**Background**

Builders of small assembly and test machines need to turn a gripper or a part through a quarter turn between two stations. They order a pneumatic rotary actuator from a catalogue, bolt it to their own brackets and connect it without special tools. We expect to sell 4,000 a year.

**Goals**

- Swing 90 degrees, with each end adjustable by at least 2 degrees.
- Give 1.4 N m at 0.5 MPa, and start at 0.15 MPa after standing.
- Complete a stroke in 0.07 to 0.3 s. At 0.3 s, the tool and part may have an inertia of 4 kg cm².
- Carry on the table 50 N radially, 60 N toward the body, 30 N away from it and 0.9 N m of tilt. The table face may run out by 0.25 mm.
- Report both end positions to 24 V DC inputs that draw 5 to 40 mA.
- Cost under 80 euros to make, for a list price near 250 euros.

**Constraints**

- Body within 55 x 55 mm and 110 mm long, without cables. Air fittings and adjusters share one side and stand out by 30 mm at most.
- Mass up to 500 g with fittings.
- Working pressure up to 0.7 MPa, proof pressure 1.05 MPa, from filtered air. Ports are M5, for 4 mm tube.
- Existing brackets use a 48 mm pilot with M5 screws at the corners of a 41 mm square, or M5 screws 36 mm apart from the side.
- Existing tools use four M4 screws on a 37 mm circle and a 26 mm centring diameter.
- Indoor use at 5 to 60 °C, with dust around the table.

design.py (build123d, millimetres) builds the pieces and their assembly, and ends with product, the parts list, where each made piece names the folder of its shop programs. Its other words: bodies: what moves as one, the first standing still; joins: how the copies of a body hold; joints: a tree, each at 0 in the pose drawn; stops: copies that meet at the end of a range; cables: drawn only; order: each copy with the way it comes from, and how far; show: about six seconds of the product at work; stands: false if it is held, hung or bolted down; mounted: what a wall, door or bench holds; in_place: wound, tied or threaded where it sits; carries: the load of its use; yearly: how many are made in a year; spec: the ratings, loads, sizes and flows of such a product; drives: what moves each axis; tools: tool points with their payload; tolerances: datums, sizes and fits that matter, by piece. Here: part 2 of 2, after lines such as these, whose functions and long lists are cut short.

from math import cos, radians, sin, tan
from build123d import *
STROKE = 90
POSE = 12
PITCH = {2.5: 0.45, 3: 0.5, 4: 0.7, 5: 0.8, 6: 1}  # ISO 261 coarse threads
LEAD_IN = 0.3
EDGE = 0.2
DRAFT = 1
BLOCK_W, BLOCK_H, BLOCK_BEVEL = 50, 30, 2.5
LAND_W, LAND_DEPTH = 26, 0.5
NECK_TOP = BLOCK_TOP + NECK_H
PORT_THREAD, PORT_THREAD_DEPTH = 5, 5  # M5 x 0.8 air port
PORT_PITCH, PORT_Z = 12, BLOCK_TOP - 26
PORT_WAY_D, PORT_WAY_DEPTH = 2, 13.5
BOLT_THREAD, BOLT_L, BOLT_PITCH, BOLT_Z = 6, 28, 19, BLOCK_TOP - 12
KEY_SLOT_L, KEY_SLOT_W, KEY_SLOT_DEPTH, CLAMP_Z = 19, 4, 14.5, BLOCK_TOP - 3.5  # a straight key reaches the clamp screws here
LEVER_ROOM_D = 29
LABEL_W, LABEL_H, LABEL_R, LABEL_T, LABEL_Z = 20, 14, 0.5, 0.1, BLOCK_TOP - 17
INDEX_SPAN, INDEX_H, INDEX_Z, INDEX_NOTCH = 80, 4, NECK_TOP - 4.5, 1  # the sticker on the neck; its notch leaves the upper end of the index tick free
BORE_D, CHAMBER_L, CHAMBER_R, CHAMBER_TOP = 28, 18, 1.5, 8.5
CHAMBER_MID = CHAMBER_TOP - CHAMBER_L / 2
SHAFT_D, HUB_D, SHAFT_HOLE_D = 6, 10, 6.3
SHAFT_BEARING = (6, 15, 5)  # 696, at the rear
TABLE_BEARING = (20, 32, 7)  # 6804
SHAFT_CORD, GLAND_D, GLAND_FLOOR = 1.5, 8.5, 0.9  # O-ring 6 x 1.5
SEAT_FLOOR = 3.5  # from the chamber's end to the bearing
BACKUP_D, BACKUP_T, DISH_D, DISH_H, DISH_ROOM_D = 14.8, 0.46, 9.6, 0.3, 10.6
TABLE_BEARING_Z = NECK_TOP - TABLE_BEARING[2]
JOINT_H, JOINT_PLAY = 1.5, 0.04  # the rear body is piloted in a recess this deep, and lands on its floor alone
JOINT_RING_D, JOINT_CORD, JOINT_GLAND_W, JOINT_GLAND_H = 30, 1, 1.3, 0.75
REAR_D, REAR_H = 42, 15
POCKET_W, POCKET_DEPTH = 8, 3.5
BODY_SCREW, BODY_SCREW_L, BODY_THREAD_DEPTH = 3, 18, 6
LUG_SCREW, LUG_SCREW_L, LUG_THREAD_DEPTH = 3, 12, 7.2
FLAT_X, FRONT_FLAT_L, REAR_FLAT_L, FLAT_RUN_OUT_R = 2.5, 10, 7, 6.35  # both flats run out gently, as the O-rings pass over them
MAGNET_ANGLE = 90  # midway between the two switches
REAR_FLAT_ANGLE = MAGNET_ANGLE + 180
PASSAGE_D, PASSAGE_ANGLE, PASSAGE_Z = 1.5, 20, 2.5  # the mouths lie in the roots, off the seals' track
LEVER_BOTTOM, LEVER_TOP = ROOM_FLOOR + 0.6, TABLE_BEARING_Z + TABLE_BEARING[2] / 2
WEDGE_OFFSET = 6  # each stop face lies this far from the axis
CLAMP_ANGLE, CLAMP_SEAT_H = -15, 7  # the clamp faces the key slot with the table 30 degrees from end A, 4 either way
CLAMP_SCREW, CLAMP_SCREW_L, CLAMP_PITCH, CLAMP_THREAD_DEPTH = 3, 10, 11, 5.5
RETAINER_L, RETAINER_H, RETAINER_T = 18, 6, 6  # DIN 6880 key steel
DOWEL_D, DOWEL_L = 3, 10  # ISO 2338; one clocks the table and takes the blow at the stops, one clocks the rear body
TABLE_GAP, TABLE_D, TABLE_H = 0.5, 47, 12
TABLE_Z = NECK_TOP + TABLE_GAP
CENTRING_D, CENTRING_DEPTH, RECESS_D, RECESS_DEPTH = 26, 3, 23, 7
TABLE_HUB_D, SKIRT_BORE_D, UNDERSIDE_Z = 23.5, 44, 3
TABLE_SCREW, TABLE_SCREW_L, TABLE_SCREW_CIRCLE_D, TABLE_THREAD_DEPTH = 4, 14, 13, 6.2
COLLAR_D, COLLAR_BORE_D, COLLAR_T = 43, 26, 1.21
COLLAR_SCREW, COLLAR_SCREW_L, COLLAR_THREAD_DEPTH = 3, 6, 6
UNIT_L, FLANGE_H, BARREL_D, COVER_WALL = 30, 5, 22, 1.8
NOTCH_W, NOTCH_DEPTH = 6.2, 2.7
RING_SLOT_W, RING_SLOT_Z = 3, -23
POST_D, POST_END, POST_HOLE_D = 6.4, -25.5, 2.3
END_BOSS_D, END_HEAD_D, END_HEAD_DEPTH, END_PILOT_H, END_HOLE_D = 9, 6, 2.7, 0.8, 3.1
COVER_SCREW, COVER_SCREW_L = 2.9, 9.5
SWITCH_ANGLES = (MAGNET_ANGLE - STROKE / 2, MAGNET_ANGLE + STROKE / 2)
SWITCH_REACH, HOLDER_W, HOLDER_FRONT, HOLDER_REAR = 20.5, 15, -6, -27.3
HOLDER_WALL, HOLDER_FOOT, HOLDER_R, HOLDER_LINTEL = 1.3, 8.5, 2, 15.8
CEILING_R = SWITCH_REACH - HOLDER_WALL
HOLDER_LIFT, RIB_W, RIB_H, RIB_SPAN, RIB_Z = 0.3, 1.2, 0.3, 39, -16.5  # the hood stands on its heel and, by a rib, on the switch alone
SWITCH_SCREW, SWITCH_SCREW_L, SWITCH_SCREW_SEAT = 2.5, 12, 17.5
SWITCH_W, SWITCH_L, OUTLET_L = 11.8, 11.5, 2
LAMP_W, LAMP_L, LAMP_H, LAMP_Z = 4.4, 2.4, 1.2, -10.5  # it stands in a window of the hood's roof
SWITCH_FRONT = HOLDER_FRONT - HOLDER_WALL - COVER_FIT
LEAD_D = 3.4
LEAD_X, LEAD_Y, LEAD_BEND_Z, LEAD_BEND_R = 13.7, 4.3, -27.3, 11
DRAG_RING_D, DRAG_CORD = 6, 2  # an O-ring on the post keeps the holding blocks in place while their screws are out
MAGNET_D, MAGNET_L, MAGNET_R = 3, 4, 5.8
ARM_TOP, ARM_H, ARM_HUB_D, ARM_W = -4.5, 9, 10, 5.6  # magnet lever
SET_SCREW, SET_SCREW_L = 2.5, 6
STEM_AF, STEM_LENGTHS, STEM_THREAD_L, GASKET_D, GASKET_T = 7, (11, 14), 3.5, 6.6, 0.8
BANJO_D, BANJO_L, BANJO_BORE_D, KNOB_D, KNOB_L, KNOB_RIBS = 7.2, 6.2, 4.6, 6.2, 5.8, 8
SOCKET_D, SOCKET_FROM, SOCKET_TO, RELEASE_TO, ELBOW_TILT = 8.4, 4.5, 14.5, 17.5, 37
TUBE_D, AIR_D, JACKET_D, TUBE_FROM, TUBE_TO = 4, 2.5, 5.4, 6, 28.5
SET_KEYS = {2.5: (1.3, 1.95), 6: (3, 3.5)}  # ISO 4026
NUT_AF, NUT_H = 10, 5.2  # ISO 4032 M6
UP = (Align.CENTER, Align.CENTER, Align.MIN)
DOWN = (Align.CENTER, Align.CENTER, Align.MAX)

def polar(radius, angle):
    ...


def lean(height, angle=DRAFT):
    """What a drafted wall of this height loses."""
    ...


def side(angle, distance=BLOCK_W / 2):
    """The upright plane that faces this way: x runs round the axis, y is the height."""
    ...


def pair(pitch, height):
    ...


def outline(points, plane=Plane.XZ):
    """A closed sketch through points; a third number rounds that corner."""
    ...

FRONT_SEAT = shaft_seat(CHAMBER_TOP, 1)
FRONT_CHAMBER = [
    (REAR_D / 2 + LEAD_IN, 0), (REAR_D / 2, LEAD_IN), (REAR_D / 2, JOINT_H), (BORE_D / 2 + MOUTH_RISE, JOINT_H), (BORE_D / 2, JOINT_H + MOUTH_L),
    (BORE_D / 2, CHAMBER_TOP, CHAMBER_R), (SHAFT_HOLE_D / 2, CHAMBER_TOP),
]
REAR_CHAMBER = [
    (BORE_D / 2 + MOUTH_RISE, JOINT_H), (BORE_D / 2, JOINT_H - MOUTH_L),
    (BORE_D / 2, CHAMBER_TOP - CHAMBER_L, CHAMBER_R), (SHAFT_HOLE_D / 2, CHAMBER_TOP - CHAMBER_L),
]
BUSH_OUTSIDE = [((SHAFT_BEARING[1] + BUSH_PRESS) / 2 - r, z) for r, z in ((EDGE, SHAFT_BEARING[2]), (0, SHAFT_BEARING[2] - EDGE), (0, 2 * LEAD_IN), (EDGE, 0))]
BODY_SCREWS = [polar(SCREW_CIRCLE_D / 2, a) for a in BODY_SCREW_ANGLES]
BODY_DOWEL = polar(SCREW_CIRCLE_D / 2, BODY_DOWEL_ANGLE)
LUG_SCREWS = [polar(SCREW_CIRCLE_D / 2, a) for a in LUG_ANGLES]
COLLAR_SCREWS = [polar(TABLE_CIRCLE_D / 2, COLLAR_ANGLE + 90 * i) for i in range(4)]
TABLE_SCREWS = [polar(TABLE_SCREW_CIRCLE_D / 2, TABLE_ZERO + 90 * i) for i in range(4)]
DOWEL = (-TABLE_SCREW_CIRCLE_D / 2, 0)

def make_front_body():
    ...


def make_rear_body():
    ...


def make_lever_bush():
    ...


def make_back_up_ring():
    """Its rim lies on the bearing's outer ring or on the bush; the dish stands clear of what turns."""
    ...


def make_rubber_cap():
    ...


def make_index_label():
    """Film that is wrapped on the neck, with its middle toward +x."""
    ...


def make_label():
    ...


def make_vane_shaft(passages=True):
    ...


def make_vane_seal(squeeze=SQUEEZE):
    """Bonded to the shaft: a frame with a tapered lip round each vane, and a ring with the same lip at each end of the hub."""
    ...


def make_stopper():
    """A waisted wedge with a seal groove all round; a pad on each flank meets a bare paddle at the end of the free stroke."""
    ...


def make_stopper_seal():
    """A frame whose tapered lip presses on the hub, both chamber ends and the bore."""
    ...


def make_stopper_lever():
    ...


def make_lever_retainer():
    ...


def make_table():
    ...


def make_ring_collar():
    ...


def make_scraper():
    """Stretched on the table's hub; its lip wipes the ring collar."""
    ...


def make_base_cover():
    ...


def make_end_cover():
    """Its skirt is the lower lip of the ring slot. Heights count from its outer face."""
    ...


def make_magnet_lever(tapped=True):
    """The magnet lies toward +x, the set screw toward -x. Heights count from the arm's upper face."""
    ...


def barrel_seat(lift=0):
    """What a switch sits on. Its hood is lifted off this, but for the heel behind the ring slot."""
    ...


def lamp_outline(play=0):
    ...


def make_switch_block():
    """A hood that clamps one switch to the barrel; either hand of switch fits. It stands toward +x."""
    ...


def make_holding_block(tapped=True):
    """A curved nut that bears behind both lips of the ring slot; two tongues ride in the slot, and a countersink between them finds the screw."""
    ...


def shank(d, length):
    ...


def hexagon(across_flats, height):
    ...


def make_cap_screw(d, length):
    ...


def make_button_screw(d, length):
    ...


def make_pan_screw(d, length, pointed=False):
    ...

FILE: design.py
def make_set_screw(d, length):
    key, socket = SET_KEYS[d]
    with BuildPart() as screw:
        revolve(outline([(0, 0), *shank(d, length)]), Axis.Z)
        extrude(hexagon(key, 0), -socket, mode=Mode.SUBTRACT)
    return screw.part


def make_lock_nut():
    bore, flat, corner = BOLT_THREAD / 2, NUT_AF / 2, 0.6 * NUT_AF
    bevel = lean(corner - flat, 35)
    with BuildPart() as nut:
        extrude(hexagon(NUT_AF, 0), NUT_H)
        revolve(outline([(bore, 0), (flat, 0), (corner, bevel), (corner, NUT_H - bevel), (flat, NUT_H), (bore, NUT_H)]), Axis.Z, mode=Mode.INTERSECT)
    return nut.part


def make_inner_ring(bore, outside, width):
    with BuildPart() as ring:
        Cylinder(bore / 2 + 0.16 * (outside - bore), width, align=UP)
        Hole(bore / 2)
    return ring.part


def make_outer_ring(bore, outside, width):
    """With balls and shields."""
    shield, race = bore / 2 + 0.16 * (outside - bore) + 0.1, outside / 2 - 0.2 * (outside - bore)
    face = [(shield, LEAD_IN), (race, LEAD_IN), (race, 0), (outside / 2, 0)]
    with BuildPart() as ring:
        revolve(outline(face + [(r, width - z) for r, z in face[::-1]]), Axis.Z)
    return ring.part


def make_o_ring(bore, cord):
    with BuildPart() as ring:
        Torus((bore + cord) / 2, cord / 2)
    return ring.part


def make_magnet():
    with BuildPart() as magnet:
        Cylinder(MAGNET_D / 2, MAGNET_L, align=UP)
        chamfer(magnet.edges().filter_by(GeomType.CIRCLE), EDGE)
    return magnet.part


def make_dowel():
    with BuildPart() as dowel:
        Cylinder(DOWEL_D / 2, DOWEL_L, align=UP)
        chamfer(dowel.edges().filter_by(GeomType.CIRCLE), LEAD_IN)
    return dowel.part


def make_switch(hand):
    """A potted reed switch with its lamp on top; hand puts the lead's outlet right (1) or left (-1)."""
    front = SWITCH_FRONT
    with BuildPart() as switch:
        with BuildSketch(side(0, HOLDER_FOOT)):
            with Locations((0, front - SWITCH_L / 2)):
                Rectangle(SWITCH_W, SWITCH_L)
        extrude(amount=SWITCH_REACH - HOLDER_FOOT, taper=DRAFT)
        Cylinder(CEILING_R - RIB_H, UNIT_L, align=DOWN, mode=Mode.INTERSECT)
        extrude(lamp_outline(), 1 - RIB_H + LAMP_H)
        with Locations((LEAD_X, hand * LEAD_Y, front - SWITCH_L)):
            Cylinder(LEAD_D / 2, 2 * OUTLET_L)
        revolve(barrel_seat(), Axis.Z, mode=Mode.SUBTRACT)
    return switch.part


def make_lead_tail():
    """The first length of a switch's lead: out of the switch block, then a quarter bend toward +y."""
    with BuildPart() as tail:
        with BuildSketch(Plane.XY.offset(LEAD_BEND_Z)):
            Circle(LEAD_D / 2)
        revolve(axis=Axis((0, LEAD_BEND_R, LEAD_BEND_Z), (1, 0, 0)), revolution_arc=90)
        with Locations((0, 0, LEAD_BEND_Z)):
            Cylinder(LEAD_D / 2, SWITCH_FRONT - SWITCH_L - OUTLET_L - LEAD_BEND_Z, align=UP)
    return tail.part


def make_elbow_stem(length):
    """The plated hollow stem of a banjo elbow; z = 0 is the port face."""
    with BuildPart() as stem:
        extrude(hexagon(STEM_AF, GASKET_T), length - GASKET_T)
        corner = 0.6 * STEM_AF
        revolve(outline([(0, GASKET_T), (STEM_AF / 2, GASKET_T), (corner, GASKET_T + 0.4), (corner, length - 0.4), (STEM_AF / 2, length), (0, length)]), Axis.Z, mode=Mode.INTERSECT)
        revolve(outline([(0, length + BANJO_L), (BANJO_BORE_D / 2, length + BANJO_L), (BANJO_BORE_D / 2, GASKET_T), (PORT_THREAD / 2, GASKET_T), *shank(PORT_THREAD, STEM_THREAD_L)[1:]]), Axis.Z)
        with Locations((0, 0, length + BANJO_L / 2 + AIR_D / 2)):
            Cylinder(AIR_D / 2, 2 * length, align=DOWN, mode=Mode.SUBTRACT)
        with Locations(side(90 + ELBOW_TILT, 0) * Pos(0, length + BANJO_L / 2)):
            Cylinder(PORT_WAY_D / 2, BANJO_D, align=UP, mode=Mode.SUBTRACT)
    return stem.part


def make_elbow_gasket():
    with BuildPart() as gasket:
        with Locations((0, 0, GASKET_T / 2)):
            Cylinder(GASKET_D / 2, 1.25 * GASKET_T)
        Hole(PORT_THREAD / 2)
    return gasket.part


def make_elbow_body():
    """Banjo, ribbed throttle knob and push-in socket with its release ring; the socket points along +y."""
    socket, ring = SOCKET_D / 2, SOCKET_TO + 1.2
    with BuildPart() as elbow:
        Cylinder(BANJO_D / 2, BANJO_L)
        with BuildSketch(Plane.XY.offset(BANJO_L / 2)):
            Circle(KNOB_D / 2)
            with PolarLocations(KNOB_D / 2, KNOB_RIBS):
                Circle(0.5, mode=Mode.SUBTRACT)
        extrude(amount=KNOB_L)
        revolve(outline([
            (0, 0), (BANJO_L / 2 - EDGE, 0), (BANJO_L / 2 - EDGE, SOCKET_FROM - 1), (socket, SOCKET_FROM, 1), (socket, SOCKET_TO, 0.4), (JACKET_D / 2 + 0.5, SOCKET_TO),
            (JACKET_D / 2 + 0.5, ring), (socket, ring, 0.3), (socket, RELEASE_TO, 0.8), (TUBE_D / 2, RELEASE_TO), (TUBE_D / 2, TUBE_FROM), (0, TUBE_FROM),
        ], Plane.XY), Axis.Y)
        Cylinder(BANJO_BORE_D / 2, BANJO_L, mode=Mode.SUBTRACT)
        with Locations(side(90, 0)):
            Cylinder(AIR_D / 2, TUBE_FROM, align=UP, mode=Mode.SUBTRACT)
    return elbow.part


def make_air_tube():
    """A cut end of jacketed tube, stripped where it enters the elbow."""
    with BuildPart() as tube:
        revolve(outline([(AIR_D / 2, TUBE_FROM), (TUBE_D / 2, TUBE_FROM), (TUBE_D / 2, RELEASE_TO + 0.5), (JACKET_D / 2, RELEASE_TO + 0.5), (JACKET_D / 2, TUBE_TO), (AIR_D / 2, TUBE_TO)], Plane.XY), Axis.Y)
    return tube.part


# ---------------------------------------------------------------- places
FRAME_Z = REAR_H - LEAD_BEND_Z + LEAD_BEND_R + LEAD_D / 2  # the leads' bends are the lowest point
FRAME = Pos(0, 0, FRAME_Z)
ROTOR = FRAME * Rot(0, 0, POSE)
UNIT = FRAME * Pos(0, 0, -REAR_H)
FLIP = Rot(180, 0, 0)
PORT_FACE = FRAME * side(0).location
CLAMP = ROTOR * side(CLAMP_ANGLE, FLAT_X).location * Pos(0, CLAMP_Z)
ARM = ROTOR * Pos(0, 0, ARM_TOP - REAR_H) * Rot(0, 0, MAGNET_ANGLE)
CHAMBER = FRAME * Pos(0, 0, CHAMBER_MID)
ENDS = (CHAMBER * Pos(0, 0, CHAMBER_L / 2), CHAMBER * FLIP * Pos(0, 0, CHAMBER_L / 2))  # z points out of the chamber
SWITCHES = [UNIT * Rot(0, 0, a) for a in SWITCH_ANGLES]
TAILS = [Pos((place * Pos(LEAD_X, hand * LEAD_Y)).position) for place, hand in zip(SWITCHES, (1, -1))]
PORTS = [PORT_FACE * Pos(*p) for p in pair(PORT_PITCH, PORT_Z)]
ELBOWS = [port * Pos(0, 0, length + BANJO_L / 2) * Rot(0, 0, ELBOW_TILT) for port, length in zip(PORTS, STEM_LENGTHS)]
SHAFT_RING_Z = (GLAND_FLOOR + SEAT_FLOOR - BACKUP_T - DISH_H) / 2

if __name__ == "__main__":
    front_body, rear_body, table = make_front_body(), make_rear_body(), make_table()
    vane_shaft, vane_seal, stopper, stopper_seal = make_vane_shaft(), make_vane_seal(), make_stopper(), make_stopper_seal()
    stopper_lever, lever_retainer, ring_collar, scraper = make_stopper_lever(), make_lever_retainer(), make_ring_collar(), make_scraper()
    back_up_ring, lever_bush, rubber_cap = make_back_up_ring(), make_lever_bush(), make_rubber_cap()
    label, index_label = make_label(), make_index_label()
    base_cover, end_cover, magnet_lever = make_base_cover(), make_end_cover(), make_magnet_lever()
    switch_block, holding_block = make_switch_block(), make_holding_block()
    shaft_inner, shaft_outer = make_inner_ring(*SHAFT_BEARING), make_outer_ring(*SHAFT_BEARING)
    table_inner, table_outer = make_inner_ring(*TABLE_BEARING), make_outer_ring(*TABLE_BEARING)
    shaft_o_ring, joint_o_ring = make_o_ring(SHAFT_D, SHAFT_CORD), make_o_ring(JOINT_RING_D, JOINT_CORD)
    drag_o_ring, body_dowel = make_o_ring(DRAG_RING_D, DRAG_CORD), make_dowel()
    body_screw, table_screw = make_cap_screw(BODY_SCREW, BODY_SCREW_L), make_cap_screw(TABLE_SCREW, TABLE_SCREW_L)
    clamp_screw, collar_screw = make_cap_screw(CLAMP_SCREW, CLAMP_SCREW_L), make_button_screw(COLLAR_SCREW, COLLAR_SCREW_L)
    lug_screw, switch_screw = make_pan_screw(LUG_SCREW, LUG_SCREW_L), make_pan_screw(SWITCH_SCREW, SWITCH_SCREW_L)
    cover_screw, set_screw = make_pan_screw(COVER_SCREW, COVER_SCREW_L, pointed=True), make_set_screw(SET_SCREW, SET_SCREW_L)
    adjustment_bolt, lock_nut, magnet, dowel = make_set_screw(BOLT_THREAD, BOLT_L), make_lock_nut(), make_magnet(), make_dowel()
    right_switch, left_switch = make_switch(1), make_switch(-1)
    right_tail, left_tail = make_lead_tail(), make_lead_tail()
    short_stem, long_stem = make_elbow_stem(STEM_LENGTHS[0]), make_elbow_stem(STEM_LENGTHS[1])
    elbow_gasket, elbow_body, air_tube = make_elbow_gasket(), make_elbow_body(), make_air_tube()

    assembly = Compound(children=[
        FRAME * front_body,  # Front body-1
        FRAME * rear_body,  # Rear body-1
        FRAME * Pos(0, 0, JOINT_H + JOINT_GLAND_H / 2) * joint_o_ring,  # Joint O-ring-1
        FRAME * Pos(*BODY_DOWEL, JOINT_H - DOWEL_L / 2) * body_dowel,  # Body dowel-1
        *[FRAME * Pos(x, y, POCKET_DEPTH - REAR_H) * FLIP * body_screw for x, y in BODY_SCREWS],  # Body screw
        *[end * Pos(0, 0, SHAFT_RING_Z) * shaft_o_ring for end in ENDS],  # Shaft O-ring
        *[end * Pos(0, 0, SEAT_FLOOR) * FLIP * back_up_ring for end in ENDS],  # Back-up ring
        ENDS[0] * Pos(0, 0, SEAT_FLOOR) * lever_bush,  # Lever bush-1
        ENDS[1] * Pos(0, 0, SEAT_FLOOR) * shaft_outer,  # Shaft bearing outer ring-1
        ENDS[1] * Pos(0, 0, SEAT_FLOOR) * shaft_inner,  # Shaft bearing inner ring-1
        *[CHAMBER * Rot(0, 0, a) * stopper for a in (0, 180)],  # Stopper
        *[CHAMBER * Rot(0, 0, a) * stopper_seal for a in (0, 180)],  # Stopper seal
        CHAMBER * Rot(0, 0, POSE) * vane_shaft,  # Vane shaft-1
        CHAMBER * Rot(0, 0, POSE) * vane_seal,  # Vane seal-1
        ROTOR * stopper_lever,  # Stopper lever-1
        ROTOR * Pos(*DOWEL, LEVER_TOP - DOWEL_L / 2) * dowel,  # Table dowel-1
        CLAMP * lever_retainer,  # Lever retainer-1
        *[CLAMP * Pos(x, y, RETAINER_T) * clamp_screw for x, y in pair(CLAMP_PITCH, 0)],  # Retainer screw
        FRAME * Pos(0, 0, TABLE_BEARING_Z) * table_outer,  # Table bearing outer ring-1
        FRAME * Pos(0, 0, TABLE_BEARING_Z) * table_inner,  # Table bearing inner ring-1
        FRAME * Pos(0, 0, NECK_TOP) * ring_collar,  # Ring collar-1
        *[FRAME * Pos(x, y, NECK_TOP + COLLAR_T) * collar_screw for x, y in COLLAR_SCREWS],  # Collar screw
        ROTOR * Pos(0, 0, TABLE_Z + UNDERSIDE_Z) * scraper,  # Scraper-1
        ROTOR * Pos(0, 0, TABLE_Z) * table,  # Table-1
        *[ROTOR * Pos(x, y, TABLE_Z + TABLE_H - RECESS_DEPTH) * table_screw for x, y in TABLE_SCREWS],  # Table screw
        *[PORT_FACE * Pos(x, y, WEDGE_OFFSET + BOLT_L - BLOCK_W / 2) * adjustment_bolt for x, y in pair(BOLT_PITCH, BOLT_Z)],  # Adjustment bolt
        *[PORT_FACE * Pos(x, y) * lock_nut for x, y in pair(BOLT_PITCH, BOLT_Z)],  # Lock nut
        PORT_FACE * Pos(0, CLAMP_Z) * rubber_cap,  # Rubber cap-1
        FRAME * side(270, BLOCK_W / 2 - LAND_DEPTH).location * Pos(0, LABEL_Z) * label,  # Label-1
        FRAME * Pos(0, 0, INDEX_Z) * index_label,  # Index label-1
        ARM * magnet_lever,  # Magnet lever-1
        ARM * Pos(MAGNET_R, 0, -ARM_H) * magnet,  # Magnet-1
        ARM * side(180, FLAT_X + SET_SCREW_L).location * Pos(0, -ARM_H / 2) * set_screw,  # Set screw-1
        UNIT * base_cover,  # Base cover-1
        *[UNIT * Pos(x, y, NOTCH_DEPTH - FLANGE_H) * FLIP * lug_screw for x, y in LUG_SCREWS],  # Lug screw
        UNIT * Pos(0, 0, -UNIT_L) * end_cover,  # End cover-1
        UNIT * Pos(0, 0, END_HEAD_DEPTH - UNIT_L) * FLIP * cover_screw,  # Cover screw-1
        UNIT * Pos(0, 0, POST_END + END_PILOT_H + DRAG_CORD / 2) * drag_o_ring,  # Drag O-ring-1
        *[place * Pos(0, 0, RING_SLOT_Z) * holding_block for place in SWITCHES],  # Holding block
        *[place * switch_block for place in SWITCHES],  # Switch block
        *[place * side(0, SWITCH_SCREW_SEAT).location * Pos(0, RING_SLOT_Z) * switch_screw for place in SWITCHES],  # Switch screw
        SWITCHES[0] * right_switch,  # Right switch-1
        SWITCHES[1] * left_switch,  # Left switch-1
        TAILS[0] * right_tail,  # Right lead tail-1
        TAILS[1] * left_tail,  # Left lead tail-1
        PORTS[0] * short_stem,  # Short elbow stem-1
        PORTS[1] * long_stem,  # Long elbow stem-1
        *[port * elbow_gasket for port in PORTS],  # Elbow gasket
        *[place * elbow_body for place in ELBOWS],  # Elbow body
        *[place * air_tube for place in ELBOWS],  # Air tube
    ])


# ---------------------------------------------------------------- product
def copies(name, count):
    return [f"{name}-{i + 1}" for i in range(count)]


def spot(place, *point):
    return [round(v, 2) for v in (place * Pos(*point)).position]


def way(angle):
    return [round(v, 4) for v in (*polar(1, angle), 0)]


def made(name, material, finish, **more):
    return {name: {"folder": name.lower().replace(" ", "_").replace("-", "_"), "material": material, "finish": finish, **more}}


def band(profile, size):
    """The tolerance of the round face that runs between two points of a turned profile."""
    (radius, start, *_), (_, end, *_) = profile
    return {"at": [round(radius, 3), 0, round((start + end) / 2, 2)], "size": size}


def lead(tail, route):
    """A switch's lead: on from its first bend, through the route's points."""
    points = [Vector(spot(tail, 0, LEAD_BEND_R, LEAD_BEND_Z - LEAD_BEND_R))] + [Vector(spot(FRAME, *p)) for p in route]
    legs = [(b - a).normalized() for a, b in zip(points, points[1:])]
    headings = [Vector(0, 1, 0)] + [(a + b).normalized() for a, b in zip(legs, legs[1:])] + [legs[-1]]
    return {"d": LEAD_D, "finish": LEAD_GREY, "through": [["frame", list(p), [round(v, 3) for v in h]] for p, h in zip(points, headings)]}


# Both leads are stowed for carrying: up the back, over the table, down behind the elbows and round the rear body.
# In service they run straight from the switches to the controller.
RIGHT_LEAD = [
    (5, 40, -38), (-6, 40, 0), (-15, 34, 45), (-11, 23, 68), (8, 15, 73), (26, 14, 64), (37, 15, 44), (38, 21, 12), (25, 27, -5), (0, 27, -8),
    (-20, 15, -8), (-24, -5, -10), (-12, -21, -15), (4, -25, -15), (20, -22, -13), (39, -16, -7), (52, -7, 2), (55, 6, 12), (53, 19, 12), (48, 26, 3),
    (42, 21, -9), (36, 7, -17), (27, -9, -19), (14, -20, -22), (-4, -22, -25), (-16, -16, -26),
]
LEFT_LEAD = [
    (-6, 41, -38), (-11, 42, 0), (-13, 39, 45), (-6, 28, 68), (10, 21, 72), (23, 20, 64), (32, 21, 44), (35, 27, 12), (24, 32, -6), (-1, 31, -9),
    (-23, 18, -9), (-27, -4, -12), (-15, -24, -22), (0, -29, -30), (15, -27, -35), (34, -19, -33), (51, -7, -23), (58, 7, -11), (56, 22, -7), (46, 30, -12),
    (36, 25, -20), (29, 8, -24), (19, -12, -26), (2, -20, -32), (-10, -24, -40),
]

BAR = 0.1  # N/mm2
TORQUE_PER_BAR = 2 * BAR * CHAMBER_L * ((BORE_D / 2) ** 2 - (HUB_D / 2) ** 2) / 2 / 1000  # two vanes, N m
EFFICIENCY = 0.91  # the seals drag with 1.05 N m times their friction: 0.1 greased and running, 0.3 after standing
END_A, END_B = STROKE / 2 - POSE, -STROKE / 2 - POSE
ABOVE, BELOW = [0, 0, 1], [0, 0, -1]
ANODISED, BLACK, NITRILE = "#d5d7da aluminium", "#17171a plastic", "black rubber"
ELBOW = "push-in banjo elbow M5 x 4 mm tube with meter-out throttle"
STEM = {"bought": ELBOW, "material": "brass", "finish": "nickel", "threads": [{"male": True, "d": PORT_THREAD, "pitch": PITCH[PORT_THREAD], "from": [0, 0, 0], "to": [0, 0, -STEM_THREAD_L]}]}
BOLT_THREADS = [
    {"male": False, "d": BOLT_THREAD, "pitch": PITCH[BOLT_THREAD], "from": [BLOCK_W / 2, y, z], "to": [LEVER_ROOM_D / 2, y, z]}
    for y, z in pair(BOLT_PITCH, BOLT_Z)
]
LEAD_GREY = "#c9ccd2 plastic"
REED = "reed sensor 24 V 40 mA, two-wire, with lamp and lead"
SWITCH = {"material": "PBT", "finish": "#3a3a3e plastic", "grams": 3}
TAIL = {"material": "PVC", "finish": LEAD_GREY}
AIR_WAYS = [(elbow, POSE - s * 90 + s * 2 * PASSAGE_ANGLE + 180) for elbow, s in zip(ELBOWS, (1, -1))]  # each port, and the far chamber that it feeds

product = {
    "name": "Pneumatic double-vane rotary table, 90 degrees, with switch unit",
    "yearly": 4000,
    "pieces": {
        **made("Front body", "aluminium 6063-T6", ANODISED, threads=BOLT_THREADS),
        **made("Rear body", "aluminium 6061-T6", ANODISED),
        **made("Table", "aluminium 6061-T6", ANODISED),
        **made("Vane shaft", "steel C45", "blackened steel"),
        **made("Vane seal", "rubber NBR", NITRILE),
        **made("Stopper", "stainless steel 316", "stainless steel"),
        **made("Stopper seal", "rubber NBR", NITRILE),
        **made("Back-up ring", "stainless steel 304", "stainless steel"),
        **made("Lever bush", "phosphor bronze", "bronze"),
        **made("Stopper lever", "steel C45", "nickel"),
        **made("Lever retainer", "steel C45", "zinc steel"),
        **made("Ring collar", "steel DC01", "zinc steel"),
        **made("Scraper", "rubber NBR", NITRILE),
        **made("Rubber cap", "rubber NBR", "#6f7277 rubber"),
        **made("Label", "PET", "#9a9fab plastic"),
        **made("Index label", "PET", "#b9b87a plastic"),
        **made("Magnet lever", "PBT-GF30", BLACK),
        **made("Base cover", "PBT-GF30", BLACK),
        **made("End cover", "PBT-GF30", BLACK),
        **made("Switch block", "PBT-GF30", BLACK),
        **made("Holding block", "zinc", "zinc"),
        "Table bearing outer ring": {"bought": "BEARING 6804"},
        "Table bearing inner ring": {"bought": "BEARING 6804"},
        "Shaft bearing outer ring": {"bought": "BEARING 696"},
        "Shaft bearing inner ring": {"bought": "BEARING 696"},
        "Shaft O-ring": {"bought": f"ORING {SHAFT_D}x{SHAFT_CORD}", "material": "rubber NBR"},
        "Joint O-ring": {"bought": f"ORING {JOINT_RING_D}x{JOINT_CORD}", "material": "rubber NBR"},
        "Drag O-ring": {"bought": f"ORING {DRAG_RING_D}x{DRAG_CORD}", "material": "rubber NBR"},
        "Body dowel": {"bought": f"ISO2338 {DOWEL_D}x{DOWEL_L}"},
        "Body screw": {"bought": f"ISO4762 M{BODY_SCREW}x{BODY_SCREW_L}", "finish": "stainless steel"},
        "Table screw": {"bought": f"ISO4762 M{TABLE_SCREW}x{TABLE_SCREW_L}", "finish": "stainless steel"},
        "Table dowel": {"bought": f"ISO2338 {DOWEL_D}x{DOWEL_L}"},
        "Retainer screw": {"bought": f"ISO4762 M{CLAMP_SCREW}x{CLAMP_SCREW_L}", "finish": "stainless steel"},
        "Collar screw": {"bought": f"ISO7380 M{COLLAR_SCREW}x{COLLAR_SCREW_L}"},
        "Adjustment bolt": {"bought": f"ISO4026 M{BOLT_THREAD}x{BOLT_L}", "finish": "nickel"},
        "Lock nut": {"bought": f"ISO4032 M{BOLT_THREAD}", "finish": "zinc steel"},
        "Lug screw": {"bought": f"ISO7045 M{LUG_SCREW}x{LUG_SCREW_L}", "finish": "stainless steel"},
        "Switch screw": {"bought": f"ISO7045 M{SWITCH_SCREW}x{SWITCH_SCREW_L}", "finish": "stainless steel"},
        "Cover screw": {"bought": f"TAPPING {COVER_SCREW}x{COVER_SCREW_L}", "finish": "stainless steel"},
        "Set screw": {"bought": f"ISO4026 M{SET_SCREW}x{SET_SCREW_L}"},
        "Magnet": {"bought": f"MAGNET {MAGNET_D}x{MAGNET_L}"},
        "Right switch": {"bought": f"{REED}, right-handed", **SWITCH},
        "Right lead tail": {"bought": f"{REED}, right-handed", **TAIL},
        "Left switch": {"bought": f"{REED}, left-handed", **SWITCH},
        "Left lead tail": {"bought": f"{REED}, left-handed", **TAIL},
        "Short elbow stem": STEM,
        "Long elbow stem": STEM,
        "Elbow gasket": {"bought": ELBOW, "material": "rubber NBR", "finish": NITRILE},
        "Elbow body": {"bought": ELBOW, "material": "PBT", "finish": "#e2e3e1 plastic"},
        "Air tube": {"bought": "jacketed air tube 4 x 2.5", "material": "PA12", "finish": "#d2d3df plastic"},
    },
    "bodies": {
        "frame": ["Front body-1"],
        "rotor": [
            "Vane shaft-1", "Vane seal-1", "Shaft bearing inner ring-1", "Stopper lever-1", "Lever retainer-1", *copies("Retainer screw", 2),
            "Table bearing inner ring-1", "Table dowel-1", "Table-1", "Scraper-1", *copies("Table screw", 4), "Magnet lever-1", "Magnet-1", "Set screw-1",
        ],
    },
    # The table, retainer, collar, body and set screws go in with thread locker, which no join names
    "joins": [
        ["Vane seal-1", "Vane shaft-1", "overmould"],
        ["Lever bush-1", "Front body-1", "press"],
        ["Body dowel-1", "Front body-1", "press"],
        ["Shaft bearing outer ring-1", "Rear body-1", "press"],  # with retaining compound, as the air pushes it outward
        ["Table bearing outer ring-1", "Front body-1", "press"],
        ["Scraper-1", "Table-1", "press"],
        ["Rubber cap-1", "Front body-1", "press"],
        ["Label-1", "Front body-1", "glue"],
        ["Index label-1", "Front body-1", "glue"],
        ["Drag O-ring-1", "Base cover-1", "press"],
        ["Magnet-1", "Magnet lever-1", "glue"],
        ["Right lead tail-1", "Right switch-1", "glue"],  # each lead comes potted in its switch
        ["Left lead tail-1", "Left switch-1", "glue"],
        ["Air tube-1", "Elbow body-1", "press"],  # each tube is held by its elbow's collet and sealed by its lip ring
        ["Air tube-2", "Elbow body-2", "press"],
    ],
    # The bolts set each end by 2.5 degrees either way (about 0.4 mm; 85 to 95 in all), the switches slide round the barrel
    # and the elbows swivel on their stems; all stand here as set and locked for 90 degrees
    "joints": [{"name": "swing", "type": "hinge", "on": "frame", "moves": "rotor", "at": spot(FRAME, 0, 0, TABLE_BEARING_Z), "axis": [0, 0, 1], "range": [END_B, END_A]}],
    "stops": [
        {"joint": "swing", "at": END_A, "between": ["Stopper lever-1", "Adjustment bolt-1"]},
        {"joint": "swing", "at": END_B, "between": ["Stopper lever-1", "Adjustment bolt-2"]},
    ],
    # Rated at 5 bar, peak at 7 bar; the fastest stroke takes 0.07 s. Air alone holds the table at a stop.
    # The motor's fixed part is both bodies with their two stoppers, and the vanes are one with the shaft
    "drives": [{
        "joint": "swing", "by": ["Front body-1", "Vane shaft-1"], "brake": False, "speed": round(STROKE / 0.07),
        "rated": round(5 * TORQUE_PER_BAR * EFFICIENCY, 2), "peak": round(7 * TORQUE_PER_BAR * EFFICIENCY, 2),
    }],
    # The payload is the 60 N thrust rating. What is swung may reach a stop with 0.03 J at most, which allows 5.5 kg cm2 at a stroke
    # of 0.3 s and 0.3 kg cm2 at 0.07 s, table included; the elbows' throttles set the stroke's time
    "tools": [{"on": "Table-1", "at": spot(FRAME, 0, 0, TABLE_Z + TABLE_H), "payload_kg": 6}],
    # Supplies, both from the machine that carries the unit:
    #   air, 1.5 to 7 bar from a five-port valve: Air tube-1 turns the table clockwise, Air tube-2 anticlockwise; the stop button dumps it there;
    #   24 V DC, 5 to 40 mA from two controller inputs: Right switch-1 (end B) and Left switch-1 (end A), each through its own two-core lead.
    "cables": [lead(TAILS[0], RIGHT_LEAD), lead(TAILS[1], LEFT_LEAD)],
    "order": [
        {"put": ["Front body-1"]},
        {"put": ["Shaft O-ring-1"], "from": ABOVE, "travel": 40},
        {"put": ["Back-up ring-1"], "from": ABOVE, "travel": 40},
        {"put": ["Lever bush-1"], "from": ABOVE, "travel": 40},
        {"put": ["Body dowel-1"], "from": BELOW, "travel": 15},
        {"put": ["Joint O-ring-1"], "from": BELOW, "travel": 10},
        {"group": "vanes", "steps": [
            {"put": ["Vane shaft-1"]},
            {"put": ["Vane seal-1"], "in_place": "poured"},  # pressed and cured on the shaft
        ]},
        {"put": ["@vanes"], "from": BELOW, "travel": 45},  # greased; the lips' round corners meet the bore's lead-in
        # Each seal is stretched over its stopper into the groove
        *[step for n in (1, 2) for step in (
            {"group": f"stopper {n}", "steps": [{"put": [f"Stopper-{n}"]}, {"put": [f"Stopper seal-{n}"], "from": [0, 1, 0], "travel": 10}]},
            {"put": [f"@stopper {n}"], "from": BELOW, "travel": 45},
        )],
        {"group": "rear", "steps": [
            {"put": ["Rear body-1"]},
            {"put": ["Shaft O-ring-2"], "from": BELOW, "travel": 15},
            {"put": ["Back-up ring-2"], "from": BELOW, "travel": 15},
            {"put": ["Shaft bearing outer ring-1", "Shaft bearing inner ring-1"], "from": BELOW, "travel": 15},
        ]},
        {"put": ["@rear"], "from": BELOW, "travel": 40},  # led by the shaft, then the dowel, then pegs and pilot
        {"put": copies("Body screw", 3), "from": BELOW, "travel": 30},
        {"group": "lever", "steps": [
            {"put": ["Stopper lever-1"]},
            {"put": ["Table dowel-1"], "from": ABOVE, "travel": 10},
            {"put": ["Lever retainer-1"], "from": way(POSE + CLAMP_ANGLE), "travel": 20},
            {"put": copies("Retainer screw", 2), "from": way(POSE + CLAMP_ANGLE), "travel": 25},
        ]},
        {"put": ["@lever"], "from": ABOVE, "travel": 30},  # with its retainer half a turn loose
        {"put": ["Table bearing outer ring-1", "Table bearing inner ring-1"], "from": ABOVE, "travel": 15},
        {"put": ["Ring collar-1"], "from": ABOVE, "travel": 10},
        {"put": copies("Collar screw", 4), "from": ABOVE, "travel": 15},
        {"group": "table", "steps": [{"put": ["Table-1"]}, {"put": ["Scraper-1"], "from": BELOW, "travel": 12}]},
        {"put": ["@table"], "from": ABOVE, "travel": 15},
        {"put": copies("Table screw", 4), "from": ABOVE, "travel": 25},
        # The table has now set the lever's height. It is held as it stands, and a straight key tightens both retainer screws through the key slot.
        {"put": ["Rubber cap-1"], "from": way(0), "travel": 15},
        {"put": copies("Adjustment bolt", 2), "from": way(0), "travel": 30},
        {"put": copies("Lock nut", 2), "from": way(0), "travel": 15},
        {"group": "magnet", "steps": [{"put": ["Magnet lever-1"]}, {"put": ["Magnet-1"], "from": BELOW, "travel": 10}]},
        {"put": ["@magnet"], "from": BELOW, "travel": 15},
        {"put": ["Set screw-1"], "from": way(POSE + REAR_FLAT_ANGLE), "travel": 25},
        {"put": ["Base cover-1"], "from": BELOW, "travel": 25},
        {"put": copies("Lug screw", 3), "from": BELOW, "travel": 40},
        {"put": ["Drag O-ring-1"], "from": BELOW, "travel": 10},
        {"put": copies("Holding block", 2), "from": BELOW, "travel": 15},
        {"put": ["End cover-1"], "from": BELOW, "travel": 10},
        {"put": ["Cover screw-1"], "from": BELOW, "travel": 15},
        *[step for n, (hand, angle) in enumerate(zip(("Right", "Left"), SWITCH_ANGLES), 1) for step in (
            {"put": [f"{hand} switch-1", f"{hand} lead tail-1"], "from": way(angle), "travel": 20},
            {"put": [f"Switch block-{n}"], "from": way(angle), "travel": 20},
            {"put": [f"Switch screw-{n}"], "from": way(angle), "travel": 25},
        )],
        {"put": ["Short elbow stem-1", "Elbow gasket-1", "Elbow body-1"], "from": way(0), "travel": 30},
        {"put": ["Long elbow stem-1", "Elbow gasket-2", "Elbow body-2"], "from": way(0), "travel": 30},
        {"put": copies("Air tube", 2), "from": [0, -round(sin(radians(ELBOW_TILT)), 4), round(cos(radians(ELBOW_TILT)), 4)], "travel": 15},
        {"put": ["Label-1"], "from": way(270), "travel": 10},
        {"put": ["Index label-1"], "from": way(0), "travel": 10},
    ],
    "show": [
        {"move": {"swing": END_A}, "seconds": 0.6},
        {"move": {"swing": END_B}, "seconds": 1.4},
        {"move": {"swing": END_A}, "seconds": 1.4},
        {"move": {"swing": END_B}, "seconds": 0.8},
        {"move": {"swing": END_A}, "seconds": 0.8},
        {"move": {"swing": 0}, "seconds": 1},
    ],

    # The bush's press fit, and the bore in which the lips run
    "tolerances": {
        "Lever bush": {"features": [band(BUSH_OUTSIDE[1:3], "h6")]},
        "Front body": {"features": [band(FRONT_SEAT[1:3], "H6"), band(FRONT_CHAMBER[4:6], "H8")]},
        "Rear body": {"features": [band(REAR_CHAMBER[1:3], "H8")]},
    },
    "carries": [{"on": ["Table-1"], "newtons": 60}],
    "stands": False,
    "mounted": ["Front body-1"],
    "spec": {
        "grams": 440,
        "volts": 24,
        # Each flow ends in the far one of the two rooms that its port fills, and leaves the same way on the return stroke
        "flows": [
            {"of": "air", "bar": 7, "in": spot(elbow, 0, TUBE_TO - 1, 0), "out": spot(CHAMBER, *polar((BORE_D + HUB_D) / 4, angle), 0), "bore": PASSAGE_D}
            for elbow, angle in AIR_WAYS
        ],
        "loads": [
            {"on": "Table-1", "newtons": 50, "way": [1, 0, 0]},
            {"on": "Table-1", "newtons": 30, "way": ABOVE},
            {"on": "Table-1", "newtons": 45, "way": BELOW, "at": spot(FRAME, 20, 0, TABLE_Z + TABLE_H)},  # 0.9 N m of tilt
            {"joint": "swing", "newton_metres": round(7 * TORQUE_PER_BAR, 2)},
            {"in": "Rear body-1", "bar": 10.5},
        ],
    },
}
